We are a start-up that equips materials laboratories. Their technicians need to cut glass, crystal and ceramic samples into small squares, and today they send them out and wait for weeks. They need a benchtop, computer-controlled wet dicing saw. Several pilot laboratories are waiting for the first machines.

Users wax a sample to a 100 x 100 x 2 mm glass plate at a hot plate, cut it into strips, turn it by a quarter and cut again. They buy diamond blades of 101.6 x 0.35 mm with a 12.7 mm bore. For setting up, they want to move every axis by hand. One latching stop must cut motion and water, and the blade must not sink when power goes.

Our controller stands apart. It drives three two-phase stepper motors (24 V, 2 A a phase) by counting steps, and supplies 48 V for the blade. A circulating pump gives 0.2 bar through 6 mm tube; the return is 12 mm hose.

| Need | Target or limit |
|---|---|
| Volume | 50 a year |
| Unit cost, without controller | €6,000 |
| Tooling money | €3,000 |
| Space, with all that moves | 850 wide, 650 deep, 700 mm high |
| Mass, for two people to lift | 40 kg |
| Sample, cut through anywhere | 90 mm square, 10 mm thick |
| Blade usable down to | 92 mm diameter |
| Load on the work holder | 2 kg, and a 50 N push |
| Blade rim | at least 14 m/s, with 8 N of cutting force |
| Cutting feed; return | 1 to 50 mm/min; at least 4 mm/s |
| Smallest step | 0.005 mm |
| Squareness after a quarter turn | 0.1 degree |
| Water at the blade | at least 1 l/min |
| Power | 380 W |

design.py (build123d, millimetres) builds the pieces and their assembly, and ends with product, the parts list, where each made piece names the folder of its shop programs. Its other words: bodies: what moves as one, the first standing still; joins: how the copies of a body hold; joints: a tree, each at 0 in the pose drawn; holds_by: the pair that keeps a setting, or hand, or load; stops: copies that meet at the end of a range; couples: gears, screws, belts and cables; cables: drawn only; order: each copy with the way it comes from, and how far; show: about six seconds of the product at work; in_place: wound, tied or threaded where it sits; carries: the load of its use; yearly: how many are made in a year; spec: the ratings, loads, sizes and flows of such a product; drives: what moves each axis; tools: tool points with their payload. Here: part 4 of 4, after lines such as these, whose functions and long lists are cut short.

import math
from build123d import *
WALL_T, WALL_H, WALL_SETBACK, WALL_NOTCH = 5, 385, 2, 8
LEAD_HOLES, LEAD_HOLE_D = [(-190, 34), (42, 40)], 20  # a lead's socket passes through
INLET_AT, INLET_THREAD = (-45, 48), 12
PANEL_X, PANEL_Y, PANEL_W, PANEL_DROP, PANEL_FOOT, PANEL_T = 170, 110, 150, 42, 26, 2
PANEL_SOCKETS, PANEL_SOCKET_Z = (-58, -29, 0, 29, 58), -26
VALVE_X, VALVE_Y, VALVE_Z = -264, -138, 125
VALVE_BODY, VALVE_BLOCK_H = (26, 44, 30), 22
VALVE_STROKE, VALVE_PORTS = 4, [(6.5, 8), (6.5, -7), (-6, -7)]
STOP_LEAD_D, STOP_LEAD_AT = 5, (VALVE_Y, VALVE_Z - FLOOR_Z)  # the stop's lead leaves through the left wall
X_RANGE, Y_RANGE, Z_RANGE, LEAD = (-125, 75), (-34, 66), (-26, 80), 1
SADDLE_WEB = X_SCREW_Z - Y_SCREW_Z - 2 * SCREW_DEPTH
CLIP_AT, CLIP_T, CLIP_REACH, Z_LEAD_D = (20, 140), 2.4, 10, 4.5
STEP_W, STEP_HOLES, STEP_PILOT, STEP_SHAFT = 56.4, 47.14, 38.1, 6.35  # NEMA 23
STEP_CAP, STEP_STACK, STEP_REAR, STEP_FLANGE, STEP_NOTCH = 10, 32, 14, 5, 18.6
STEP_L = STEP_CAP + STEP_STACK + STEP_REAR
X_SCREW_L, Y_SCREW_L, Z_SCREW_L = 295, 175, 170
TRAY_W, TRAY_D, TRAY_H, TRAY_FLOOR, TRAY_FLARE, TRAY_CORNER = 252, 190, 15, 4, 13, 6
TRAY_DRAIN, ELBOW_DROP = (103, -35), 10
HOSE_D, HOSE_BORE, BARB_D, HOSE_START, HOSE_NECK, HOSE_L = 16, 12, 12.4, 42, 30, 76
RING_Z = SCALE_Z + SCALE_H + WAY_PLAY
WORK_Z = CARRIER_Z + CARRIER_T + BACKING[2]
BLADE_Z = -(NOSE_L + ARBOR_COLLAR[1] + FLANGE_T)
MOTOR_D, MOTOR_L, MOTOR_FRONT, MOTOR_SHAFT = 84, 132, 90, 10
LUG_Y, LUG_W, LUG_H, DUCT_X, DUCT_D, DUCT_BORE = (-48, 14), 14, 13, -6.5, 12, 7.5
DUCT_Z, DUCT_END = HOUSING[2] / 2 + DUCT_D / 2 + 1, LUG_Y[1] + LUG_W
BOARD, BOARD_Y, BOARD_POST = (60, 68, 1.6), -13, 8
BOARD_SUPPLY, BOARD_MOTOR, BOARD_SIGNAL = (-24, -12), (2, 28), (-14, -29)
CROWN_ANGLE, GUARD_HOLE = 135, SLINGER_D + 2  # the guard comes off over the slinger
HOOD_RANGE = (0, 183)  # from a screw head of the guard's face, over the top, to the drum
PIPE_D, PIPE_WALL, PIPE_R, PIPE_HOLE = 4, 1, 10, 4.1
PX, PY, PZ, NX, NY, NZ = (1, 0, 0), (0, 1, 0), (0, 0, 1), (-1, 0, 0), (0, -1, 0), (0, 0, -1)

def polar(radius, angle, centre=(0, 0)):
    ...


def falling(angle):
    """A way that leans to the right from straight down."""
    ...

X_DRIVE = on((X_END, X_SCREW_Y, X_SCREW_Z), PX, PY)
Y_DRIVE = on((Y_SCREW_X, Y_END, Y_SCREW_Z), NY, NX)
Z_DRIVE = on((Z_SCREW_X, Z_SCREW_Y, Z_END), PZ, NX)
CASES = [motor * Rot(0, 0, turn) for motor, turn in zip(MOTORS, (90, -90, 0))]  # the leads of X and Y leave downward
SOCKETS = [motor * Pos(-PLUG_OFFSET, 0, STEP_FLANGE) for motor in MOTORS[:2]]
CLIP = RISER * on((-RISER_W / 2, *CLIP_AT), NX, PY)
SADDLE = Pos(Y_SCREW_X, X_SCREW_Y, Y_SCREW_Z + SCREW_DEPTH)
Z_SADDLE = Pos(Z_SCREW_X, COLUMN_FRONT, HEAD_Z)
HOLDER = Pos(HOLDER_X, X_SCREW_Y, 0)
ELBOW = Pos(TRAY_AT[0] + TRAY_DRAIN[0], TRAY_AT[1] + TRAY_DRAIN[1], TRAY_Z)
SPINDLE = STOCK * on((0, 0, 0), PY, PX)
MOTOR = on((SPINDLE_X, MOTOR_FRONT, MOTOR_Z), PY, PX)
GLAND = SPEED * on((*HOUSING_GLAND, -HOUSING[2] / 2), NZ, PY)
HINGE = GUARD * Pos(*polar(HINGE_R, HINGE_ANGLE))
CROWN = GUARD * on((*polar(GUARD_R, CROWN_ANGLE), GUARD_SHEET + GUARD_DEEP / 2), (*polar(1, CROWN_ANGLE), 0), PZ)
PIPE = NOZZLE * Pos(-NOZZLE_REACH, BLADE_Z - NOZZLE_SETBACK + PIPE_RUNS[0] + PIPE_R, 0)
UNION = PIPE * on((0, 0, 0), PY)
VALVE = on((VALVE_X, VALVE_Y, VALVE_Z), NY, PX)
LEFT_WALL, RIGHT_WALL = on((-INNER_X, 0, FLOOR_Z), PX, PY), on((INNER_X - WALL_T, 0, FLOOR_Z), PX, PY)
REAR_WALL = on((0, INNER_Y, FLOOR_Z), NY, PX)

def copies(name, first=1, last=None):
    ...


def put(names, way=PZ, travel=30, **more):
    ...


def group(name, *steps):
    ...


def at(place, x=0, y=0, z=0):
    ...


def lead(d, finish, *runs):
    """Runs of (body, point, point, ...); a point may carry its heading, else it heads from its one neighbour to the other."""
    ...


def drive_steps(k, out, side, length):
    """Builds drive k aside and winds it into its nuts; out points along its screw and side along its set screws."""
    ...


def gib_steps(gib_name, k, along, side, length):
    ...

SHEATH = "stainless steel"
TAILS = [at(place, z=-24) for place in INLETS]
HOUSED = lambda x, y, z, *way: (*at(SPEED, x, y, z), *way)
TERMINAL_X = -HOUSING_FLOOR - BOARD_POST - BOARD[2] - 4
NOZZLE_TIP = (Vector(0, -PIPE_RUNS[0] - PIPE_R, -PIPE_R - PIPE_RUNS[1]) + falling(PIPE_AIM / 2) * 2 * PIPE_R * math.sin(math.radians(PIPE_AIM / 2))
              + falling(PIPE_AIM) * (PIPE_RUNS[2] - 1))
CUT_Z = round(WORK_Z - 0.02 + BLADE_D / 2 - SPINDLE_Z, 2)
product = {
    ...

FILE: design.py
    # Set screws on what turns, the lead screws' jam nuts and the screws of motors and cranks take threadlocker;
    # the two hose tails and the screws that stay in acrylic take neutral silicone, which spares the acrylic.
    "joins": [
        ["Name plate-1", "Base pan-1", "glue"], ["Column plate-1", "Column base-1", "glue"],
        ["Left wall-1", "Rear wall-1", "glue"], ["Right wall-1", "Rear wall-1", "glue"],  # solvent cement, as on the guard and the hood
        ["Guard drum-1", "Guard back-1", "glue"], ["Hinge block-1", "Guard drum-1", "glue"], ["Hood strip-1", "Hood cheek-1", "glue"], ["Hood strip-1", "Hood cheek-2", "glue"],
        *[[pin, "Base pan-1", "press"] for pin in copies("Dowel", 1, 4)],
        *[[pin, "X table-1", "press"] for pin in copies("Tray dowel", 1, 2)], *[[pin, "Platform-1", "press"] for pin in copies("Carrier dowel", 1, 2)],
        ["Backing plate-1", "Carrier-1", "glue"],  # mounting wax, as under the work
        *[[inner, f"Coupling-{k}", "press"] for k in (1, 2, 3) for inner in copies("Thrust inner ring", 2 * k - 1, 2 * k)],
        *[[f"Preload nut-{k}", f"Coupling-{k}", "glue"] for k in (1, 2, 3)], ["Spindle nut-1", "Spindle-1", "glue"],  # threadlocker; 5 N m and 30 N m
        *[[f"Mount plug-{k}", f"Motor mount-{k}", "press"] for k in (1, 2, 3)], *[[f"Wheel cap-{k}", f"Handwheel-{k}", "press"] for k in (1, 2)],
        *[[f"Cover insert-{k}", "Belt cover-1" if k < 3 else "Pulley cup-1", "press"] for k in (1, 2, 3, 4)],  # set hot
        ["Nozzle union-1", "Nozzle pipe-1", "crimp"],  # its collet grips the pipe all round, and can be released
        *[[grommet_name, "Rear wall-1", "snap"] for grommet_name in copies("Grommet", 1, 2)], ["Grommet-3", "Left wall-1", "snap"],
        ["Slinger-1", "Spindle-1", "press"], ["Drain hose-1", "Drain elbow-1", "press"], ["Cord grip-1", "Speed housing-1", "press"],
    ],

    "joints": [
        {"name": "Y", "type": "slide", "on": "frame", "moves": "saddle", "at": at(SADDLE), "axis": PY, "range": Y_RANGE},
        {"name": "X", "type": "slide", "on": "saddle", "moves": "table", "at": at(SADDLE, z=SADDLE_WEB), "axis": PX, "range": X_RANGE},
        {"name": "holder", "type": "hinge", "on": "table", "moves": "holder", "at": at(HOLDER, z=RING_Z), "axis": PZ, "holds_by": ["Holder clamp screw-1", "Holder pivot-1"]},
        {"name": "Z", "type": "slide", "on": "frame", "moves": "head", "at": at(Z_SADDLE), "axis": PZ, "range": Z_RANGE},
        {"name": "spindle", "type": "hinge", "on": "head", "moves": "spindle", "at": at(SPINDLE), "axis": NY},
        {"name": "spindle motor", "type": "hinge", "on": "head", "moves": "armature", "at": at(MOTOR), "axis": NY},
        {"name": "X screw", "type": "hinge", "on": "table", "moves": "x rotor", "at": at(X_DRIVE), "axis": PX},
        {"name": "Y screw", "type": "hinge", "on": "frame", "moves": "y rotor", "at": at(Y_DRIVE), "axis": PY},
        {"name": "Z screw", "type": "hinge", "on": "frame", "moves": "z rotor", "at": at(Z_DRIVE), "axis": PZ},
        {"name": "hood", "type": "hinge", "on": "head", "moves": "hood", "at": at(HINGE), "axis": NY, "range": HOOD_RANGE, "holds_by": ["Friction washer-1", "Hood cheek-2"]},
        {"name": "stop", "type": "slide", "on": "frame", "moves": "button", "at": at(VALVE), "axis": PY, "range": [0, VALVE_STROKE], "holds_by": ["Valve body-1", "Stop button-1"]},
    ],
    "stops": [
        {"joint": "Y", "at": Y_RANGE[0], "between": ["Cross saddle-1", "Motor mount-2"]}, {"joint": "Y", "at": Y_RANGE[1], "between": ["Cross saddle-1", "Stop screw-2"]},
        {"joint": "X", "at": X_RANGE[0], "between": ["Stop screw-1", "Cross saddle-1"]}, {"joint": "X", "at": X_RANGE[1], "between": ["X table-1", "Drive nut-1"]},
        {"joint": "Z", "at": Z_RANGE[0], "between": ["Z saddle-1", "Stop screw-3"]}, {"joint": "Z", "at": Z_RANGE[1], "between": ["Z saddle-1", "Stop screw-4"]},
        {"joint": "hood", "at": HOOD_RANGE[0], "between": ["Hood cheek-2", "Guard screw-1"]},
    ],
    "couples": [
        *[{"follows": f"{axis} screw", "drive": axis, "ratio": way * 360 / LEAD, "between": [f"{axis} screw-1", nut_name]}
          for axis, way, pair in (("X", 1, ("Drive nut-1", "Backlash nut-1")), ("Y", -1, ("Drive nut-2", "Backlash nut-2")), ("Z", -1, ("Z nut-1", "Z backlash nut-1"))) for nut_name in pair],
        {"follows": "spindle motor", "drive": "spindle", "between": ["Motor pulley-1", "Spindle pulley-1"], "belt": "Belt-1"},
    ],
    # A stepper gives 0.35 N m running and 0.7 pulling out at 300 rpm; a sliding screw of lead 1 passes 22% of it on M6 and 15% on M10, and locks itself.
    # The spindle's peak is what the speed board's current limit, 6.4 A at the ripple's crest, gives through the 2:1 belt.
    "drives": [
        {"joint": "X", "by": ["Stepper stator-1", "Stepper rotor-1"], "rated": 400, "peak": 800, "speed": 5, "brake": False},
        {"joint": "Y", "by": ["Stepper stator-2", "Stepper rotor-2"], "rated": 400, "peak": 800, "speed": 5, "brake": False},
        {"joint": "Z", "by": ["Stepper stator-3", "Stepper rotor-3"], "rated": 300, "peak": 600, "speed": 5, "brake": False},
        {"joint": "spindle", "by": ["Spindle motor-1", "Spindle armature-1"], "rated": 0.55, "peak": 0.7, "speed": 18000, "brake": False},
    ],
    "tools": [{"on": "Backing plate-1", "at": at(HOLDER, z=WORK_Z), "payload_kg": 2}, {"on": "Blade-1", "at": at(SPINDLE, z=BLADE_Z), "payload_kg": 0}],
    "carries": [{"on": ["Backing plate-1"], "newtons": 50}],
    # Rails, all from the controller, through the five sockets under the pan (front to rear: Y, X, stop, spindle, Z; no plug fits a socket of another kind):
    #   24 V 6.5 A, behind the stop contactor: three chopper drivers, 2 A a phase; sockets 1, 2 and 5; four cores of 0.5 mm2 to each stepper,
    #     and the screen on the fifth pole.
    #   48 V 6 A, behind the same contactor: socket 4, poles 1 and 2, cores of 1 mm2; then speed board J1 (fuse 5 A), its chopper, J2, and the motor's lead.
    #     The motor takes 4.7 A at full load; the board holds it under 6.4 A in each cycle, and trips after 2 s of overload.
    #   5 V signals, socket 4, poles 3 and 4, to J3: the controller sets the spindle's speed, and feeds only while the board answers "ready".
    #   24 V 0.1 A stop loop: socket 3, through both break contacts of the red mushroom at the front to the contactor's coil, so that it cuts all four drives and the pump.
    #     The contactor holds itself, so nothing is live until the controller's button is pressed, and the spindle then waits for a new command.
    #     Mains, its fuse and its earth end in the controller.
    # No brakes, encoders or limit switches: the screws lock themselves, and the controller counts steps from a zero that the operator sets on the work.
    "cables": [
        lead(6, SHEATH, ("frame", (*at(SOCKETS[1], z=35), NY), (6, -250, 120), (-8, -246, 68), (6, -241, 22), (69, -246, 3.2, PX), (153, -227, 3.2), (198, -181, 3.2), (218, -130, 3.2),
                         (190, -50, 3.2), (105, -18, 12), (85, 28, 34), (122, PANEL_Y + PANEL_SOCKETS[0], 44, PX), (*TAILS[0], PX))),
        lead(6, SHEATH, ("table", (*at(SOCKETS[0], z=35), PX), (327, -99, 150)),
             ("frame", (303, -98, 12), (268, -131, 3.2), (211, -168, 10), (120, -194, 3.2), (0, -198, 3.2), (-98, -180, 3.2), (-160, -130, 3.2), (-140, -30, 3.2), (-20, 48, 3.2),
              (70, 78, 34), (*TAILS[1], PX))),
        lead(4, "black rubber", ("table", (*at(SOCKETS[0], z=-24), NX), (213, -103, 152, NZ), (230, -98, 131), (270, -72, 121), (*at(CASES[0], -STEP_W / 2 - 6, 0, STEP_L - STEP_REAR / 2), PZ),
                                 (*at(CASES[0], 4 - STEP_W / 2, 0, STEP_L - STEP_REAR / 2), PZ))),
        lead(4, "black rubber", ("frame", (*at(SOCKETS[1], z=-24), PY), (8, -148, 127, NZ), (10, -164, 112, NY), (10, -200, 110), (-10, -230, 94),
                                 (*at(CASES[1], -STEP_W / 2 - 2, 0, STEP_L - STEP_REAR / 2), PZ), (*at(CASES[1], 4 - STEP_W / 2, 0, STEP_L - STEP_REAR / 2), PZ))),
        lead(Z_LEAD_D, "black rubber", ("frame", (*at(CASES[2], 4 - STEP_W / 2, 0, STEP_L - STEP_REAR / 2), PX), (148, 104, 544), (167, 122, 514), (142, 142, 531), (118, 148, 565), (92, 152, 559),
                                   (82, 148, 490), (80, 138, 380), (66, 140, 290), *[(*at(CLIP, CLIP_REACH, y, (Z_LEAD_D + CLIP_T) / 2 + 0.1), NZ) for y in (-8, 8)], (46, 152, 160),
                                   (*at(REAR_WALL, *LEAD_HOLES[1], 2), PY), (42, 218, 98), (48, 214, 55), (78, 176, 44), (*TAILS[4], PX))),
        lead(6.5, "black rubber", ("head", (*at(GLAND, z=-6), NZ), (*at(GLAND, z=24), NZ), (-36, 136, 262)),
             ("frame", (-30, 150, 195), (-95, 148, 135), (-165, 135, 112), (*at(REAR_WALL, *LEAD_HOLES[0], 2), PY), (-188, 220, 95), (-170, 212, 50), (-60, 158, 30), (70, 139, 42),
              (*TAILS[3], PX))),
        lead(STOP_LEAD_D, "black rubber", ("frame", (*at(VALVE, 4 - VALVE_BODY[0] / 2), NX), (*at(LEFT_WALL, *STOP_LEAD_AT, -4), NX), (-312, VALVE_Y, 104, NZ), (-308, -128, 50),
                                           (-272, -80, 10), (-205, 10, 2.7), (-60, 92, 8), (70, 110, 38), (*TAILS[2], PX))),
        lead(7, "black rubber", ("head", HOUSED(DUCT_X, 0, DUCT_Z, PY), HOUSED(DUCT_X, DUCT_END + 10, DUCT_Z, PY), (-17, 190, 462), (-5, 240, 455), (4, 256, 432, NZ),
                                 (*at(MOTOR, -16, 4, MOTOR_L), NY))),
        *[lead(1.8, colour, ("head", HOUSED(TERMINAL_X, BOARD_Y - BOARD_MOTOR[0] + dy, BOARD_MOTOR[1], PZ), HOUSED(DUCT_X + dx, -12, 44, PZ),
                             HOUSED(DUCT_X + dx, 0, DUCT_Z, PY))) for colour, dy, dx in (("black plastic", -2.5, -1), ("red plastic", 2.5, 1))],
        *[lead(1.8, colour, ("head", HOUSED(-24 + dx, 35, -39, PZ), HOUSED(-22 + dx, 32, dz - 24), HOUSED(TERMINAL_X, BOARD_Y - BOARD_SUPPLY[0], BOARD_SUPPLY[1] + dz, NY)))
          for colour, dx, dz in (("red plastic", -1, 2.5), ("black plastic", 1, -2.5))],
        *[lead(1.2, "yellow plastic", ("head", HOUSED(-24 + dx, 33, -39, PZ), HOUSED(-28 + dx, 22, -27, NY), HOUSED(TERMINAL_X - 3, BOARD_Y - BOARD_SIGNAL[0] + dy, BOARD_SIGNAL[1], PX)))
          for dx, dy in ((-0.7, -1.25), (0.7, 1.25))],
        # Water: a circulating pump, which the controller switches, feeds the inlet at 0.2 bar; until the stop is struck, its valve passes 0.6 l/min each to the rim nozzle and the guard's crown;
        # the tray's hose and the pan's outlet carry 2 l/min back. The loops hang behind and beside the sweep of tray and work.
        lead(6, "#3f8fe0 plastic", ("frame", (*at(LEFT_WALL, *INLET_AT, WALL_T + 7), PX), (-256, -68, 136, NY), (*at(VALVE, *VALVE_PORTS[0], -28), NY))),
        lead(6, "#3f8fe0 plastic", ("frame", (*at(VALVE, *VALVE_PORTS[2], -28), PY), (-268, -60, 104), (-255, 20, 93), (-235, 93, 109), (-221, 100, 164), (-197, 92, 218)),
             ("head", (-184, 77, 272), (-152, 72, 318), (-95, 66, 329), (*at(UNION, z=24), NY), (*at(UNION, z=6), NY))),
        lead(6, "#eceeee plastic", ("frame", (*at(VALVE, *VALVE_PORTS[1], -28), PY), (-246, -72, 122), (-248, -42, 140), (-262, -22, 170), (-250, -9, 256), (-225, -14, 331), (-205, -8, 386),
                                    (-180, 10, 400), (-158, 40, 374), (-160, 56, 304), (-160, 50, 238), (-166, 32, 211), (-186, 12, 220), (-204, -8, 252), (-204, -32, 296)),
             ("head", (-178, -48, 355), (-140, -48, 404), (-88, -47, 418), (*at(CROWN, z=10), (*polar(-1, CROWN_ANGLE)[:1], 0, polar(-1, CROWN_ANGLE)[1])))),
    ],
    "order": [
        put("Base pan-1"), put(copies("Dowel", 1, 4), PZ, 10), put(copies("Bed seal", 1, 4) + copies("Column base seal", 1, 2), PZ, 5),
        put("Y bed-1", PZ, 12), put(copies("Bed screw", 1, 4), NZ, 35),
        group("column base", put("Column base-1"), put("Jack screw-1", NX, 25), put("Jack screw-2", PX, 25)), put("@column base", PZ, 12), put(copies("Column base screw", 1, 2), NZ, 36),
        put("Cable clip-1", NX, 5), put("Clip screw-1", NX, 12),
        group("sockets", put("Socket bracket-1"), put([*copies("Panel socket", 1, 3), "Stop socket-1", "Spindle socket-1"], NX, 15), put(copies("Panel nut", 1, 5), PX, 12)),
        put("@sockets", NZ, 10), put(copies("Socket bracket screw", 1, 2), NZ, 12), put("Pan outlet-1", NZ, 12),
        *[step for k in (1, 2, 3, 4) for step in (group(f"foot {k}", put(f"Levelling foot-{k}"), put(f"Foot nut-{k}", PZ, 22)), put(f"@foot {k}", NZ, 12))],
        group("saddle", put("Cross saddle-1"), put("Drive nut-1", NX, 16), put("Backlash nut-1", PX, 12), put("Drive nut-2", PY, 16), put("Backlash nut-2", NY, 12),
              put(copies("Nut set screw", 1, 2), NZ, 25), put(copies("Nut set screw", 3, 4), PZ, 18)),
        put("@saddle", NY, 125), *gib_steps("Short gib-1", 2, NY, NX, 120), put("Stop screw-2", PZ, 12),
        put("X table-1", NX, 300), *gib_steps("Long gib-1", 1, NX, PY, 150), put("Stop screw-1", NZ, 12),
        *drive_steps(2, NY, NX, Y_SCREW_L), *drive_steps(1, PX, PY, X_SCREW_L),
        put("Column-1", NY, 10), put(copies("Column screw", 1, 2), NY, 40), put("Stop screw-3", NY, 12),
        put("Z saddle-1", PZ, 185), *gib_steps("Short gib-2", 3, PZ, PX, 180), put("Stop screw-4", NY, 12),
        group("Z nuts", put("Z nut-1"), put("Z backlash nut-1", PZ, 10), put("Z lock screw-1", PY, 12)), put("@Z nuts", PY, 18), put(copies("Z nut screw", 1, 4), PY, 18),
        *drive_steps(3, PZ, NX, Z_SCREW_L),
        put("Head arm-1", NY, 10), put(copies("Arm screw", 1, 4), NY, 65),
        group("spindle", put("Spindle-1"), put(["Spindle outer ring-1", "Spindle inner ring-1"], PY, 110), put("Inner spacer-1", PY, 100)),
        group("guard", put("Guard back-1"), put("Guard drum-1", NY, 10), put("Hinge block-1", PZ, 10), put("Crown fitting-1", (-0.707, 0, 0.707), 12), put("Crown nut-1", (0.707, 0, -0.707), 8),
              put(copies("Guard post", 1, 3), NY, 40), put(copies("Post washer", 1, 3), PY, 5), put(copies("Post screw", 1, 3), PY, 12)),
        group("headstock", put("Headstock-1"), put("Bearing spacer-1", NY, 72), put("@spindle", NY, 110), put("Bearing cap-1", NY, 20), put("Slinger-1", NY, 18), put("@guard", NY, 20),
              put(copies("Guard cushion", 1, 4), NY, 5), put(copies("Guard bush", 1, 4), NY, 8), put(copies("Front cap screw", 1, 4), NY, 18),
              put("Wave spring-1", PY, 45), put(["Spindle outer ring-2", "Spindle inner ring-2"], PY, 42), put("Spindle nut-1", PY, 30), put("Spacer set screw-1", NZ, 10),
              put("Bearing cap-2", PY, 30), put(copies("Rear cap screw", 1, 4), PY, 12), put("Spindle pulley-1", PY, 20), put("Pulley set screw-1", PX, 12)),
        put("@headstock", NX, 45), put(copies("Headstock side screw", 1, 2), PX, 90), put(copies("Headstock foot screw", 1, 2), NZ, 35),
        put("Motor bracket-1", PZ, 10), put(copies("Bracket screw", 1, 4), PZ, 14),
        group("motor", put(["Spindle motor-1", "Spindle armature-1"]), put("Motor pulley-1", NY, 22), put("Pulley set screw-2", PX, 12),
              put(copies("Motor standoff", 1, 4), NY, 30), put("Motor plate-1", NY, 10), put(copies("Motor screw", 1, 4), NY, 48)),
        put("@motor", PY, 32), put(copies("Tension washer", 1, 2), NY, 5), put(copies("Tension screw", 1, 2), NY, 16),
        {"put": ["Belt-1"], "in_place": "threaded"},  # endless: with the motor low in its slots, it passes between plate and pulley and slips over the rims
        group("cover", put("Belt cover-1"), put(copies("Cover insert", 1, 2), NY, 8)), put("@cover", PZ, 70),
        group("cup", put("Pulley cup-1"), put(copies("Cover insert", 3, 4), NY, 8)), put("@cup", NZ, 90), put(copies("Cover screw", 1, 4), NY, 15),
        put("Speed housing-1", NX, 10), put(copies("Housing washer", 1, 2), NX, 45), put(copies("Housing screw", 1, 2), NX, 55),
        put("Gland-1", NZ, 10), put("Gland nut-1", PZ, 8, path=[[0, 0, 8], [-40, 0, 0]]),
        put("Cord grip-1", PY, 12), put("Speed board-1", NX, 40), put(copies("Board screw", 1, 4), NX, 45),
        put("Speed panel-1", NX, 10), put(copies("Panel screw", 1, 4), NX, 12),
        put("Nozzle block-1", NX, 10), put(copies("Nozzle block screw", 1, 2), NX, 16), put("Nozzle pipe-1", NY, 40), put("Nozzle knob-1", NZ, 12), put("Nozzle union-1", PY, 15),
        put("Arbor-1", NY, 25),
        put("Blade flange-1", NY, 25), put("Blade-1", NY, 22), put("Blade flange-2", NY, 22), put("Arbor nut-1", NY, 15),
        put("Guard face-1", NY, 10), put(copies("Guard washer", 1, 3), NY, 5), put(copies("Guard screw", 1, 3), NY, 12),
        group("hood", put("Hood cheek-1"), put("Hood strip-1", NY, 10), put("Hood cheek-2", NY, 10)),
        put("@hood", (0.707, 0, 0.707), 50), put(["Hinge washer-1", "Friction washer-1"], (-0.259, 0, 0.966), 15),
        put("Bolt washer-1", NY, 5), put("Hinge bolt-1", NY, 62), put("Bolt washer-2", PY, 10), put("Hinge nut-1", PY, 12),
        put(copies("Tray dowel", 1, 2), PZ, 15), put(copies("T nut", 1, 2), NX, 215),
        group("holder", put("Holder foot-1"), put("Holder scale-1", PZ, 5), put("Holder pivot-1", PZ, 28), put("Pivot screw-1", NZ, 20)),
        group("tray", put("Tray-1"), put("Drain elbow-1", NZ, 6), put("Drain hose-1", tuple(falling(HOSE_START)), 20)),
        put("@tray", PZ, 10), put(copies("Tray seal", 1, 4), PZ, 5), put("@holder", PZ, 12),
        put(copies("Sealing ring", 1, 4), PZ, 5), put(copies("Clamp sleeve", 1, 4), PZ, 5), put(copies("Sealing ring", 5, 8), PZ, 5), put(copies("Holder screw", 1, 4), PZ, 32),
        put("Splash cover-1", PZ, 30), put(copies("Splash washer", 1, 2), PY, 5), put(copies("Splash screw", 1, 2), PY, 12),
        group("carrier", put("Carrier-1"), put("Backing plate-1", PZ, 5)),
        group("platform", put("Platform-1"), put(copies("Carrier dowel", 1, 2), PZ, 10), put("Holder ring-1", NZ, 5), put(copies("Platform screw", 1, 4), NZ, 33),
              put("@carrier", PZ, 6), put(copies("Carrier screw", 1, 2), NZ, 14)),
        put("@platform", PZ, 18), put("Holder clamp screw-1", NY, 24),
        put("Rear wall-1", PZ, 20, path=[[0, 0, 20], [-7, 0, 0], [0, 60, 0]]), put("Left wall-1", PZ, 20), put("Right wall-1", PX, 10, path=[[0, 0, 20], [90, 0, 0]]),
        put(copies("Wall washer", 1, 3), PX, 5), put(copies("Wall washer", 4, 6), NX, 5), put(copies("Wall washer", 7, 10), NY, 5),
        put(copies("Wall screw", 1, 3), PX, 14), put(copies("Wall screw", 4, 6), NX, 14), put(copies("Wall screw", 7, 10), NY, 14),
        put(copies("Grommet", 1, 2), PY, 10), put("Grommet-3", NX, 10), put("Water inlet-1", PX, 16), put("Inlet nut-1", NX, 12),
        put("Valve block-1", PZ, 10), put(["Valve body-1", "Valve collar-1", "Stop button-1"], PZ, 10), put(copies("Valve screw", 1, 2), PZ, 62),
        put("Name plate-1", NY, 5), put("Column plate-1", PX, 5),
    ],
    "show": [
        {"move": {"hood": 100, "X": -95, "Y": 40, "Z": 45}, "seconds": 0.9},
        {"move": {"hood": 0, "Z": CUT_Z, "spindle": 720}, "seconds": 0.8},
        {"move": {"X": 45, "spindle": 2160}, "seconds": 1, "steady": True},
        {"move": {"Z": -5, "spindle": 2340}, "seconds": 0.2},
        {"move": {"X": -95, "Y": -20, "spindle": 2880}, "seconds": 0.5},
        {"move": {"Z": CUT_Z, "spindle": 3060}, "seconds": 0.2},
        {"move": {"X": 45, "spindle": 4500}, "seconds": 1, "steady": True},
        {"move": {"Z": 10, "spindle": 4680}, "seconds": 0.3},
        {"move": {"X": -95, "Y": 16, "holder": 90}, "seconds": 0.7},
        {"move": {"Z": CUT_Z, "spindle": 5040}, "seconds": 0.3},
        {"move": {"X": 45, "spindle": 6480}, "seconds": 1, "steady": True},
        {"move": {"Z": 0, "X": 0, "Y": 0, "spindle": 6840}, "seconds": 0.5},
    ],
    "spec": {"grams": 30000,
             "volts": 48, "watts": 380,
             "flows": [{"of": "water", "bar": 1, "in": at(PIPE, y=-1), "out": at(PIPE, *NOZZLE_TIP), "bore": PIPE_D - 2 * PIPE_WALL},
                       {"of": "water", "bar": 0, "in": at(ELBOW, z=TRAY_FLOOR - 1), "out": at(ELBOW * Pos(0, 0, -ELBOW_DROP), *(falling(HOSE_START) * HOSE_NECK)), "bore": 7}]},
}
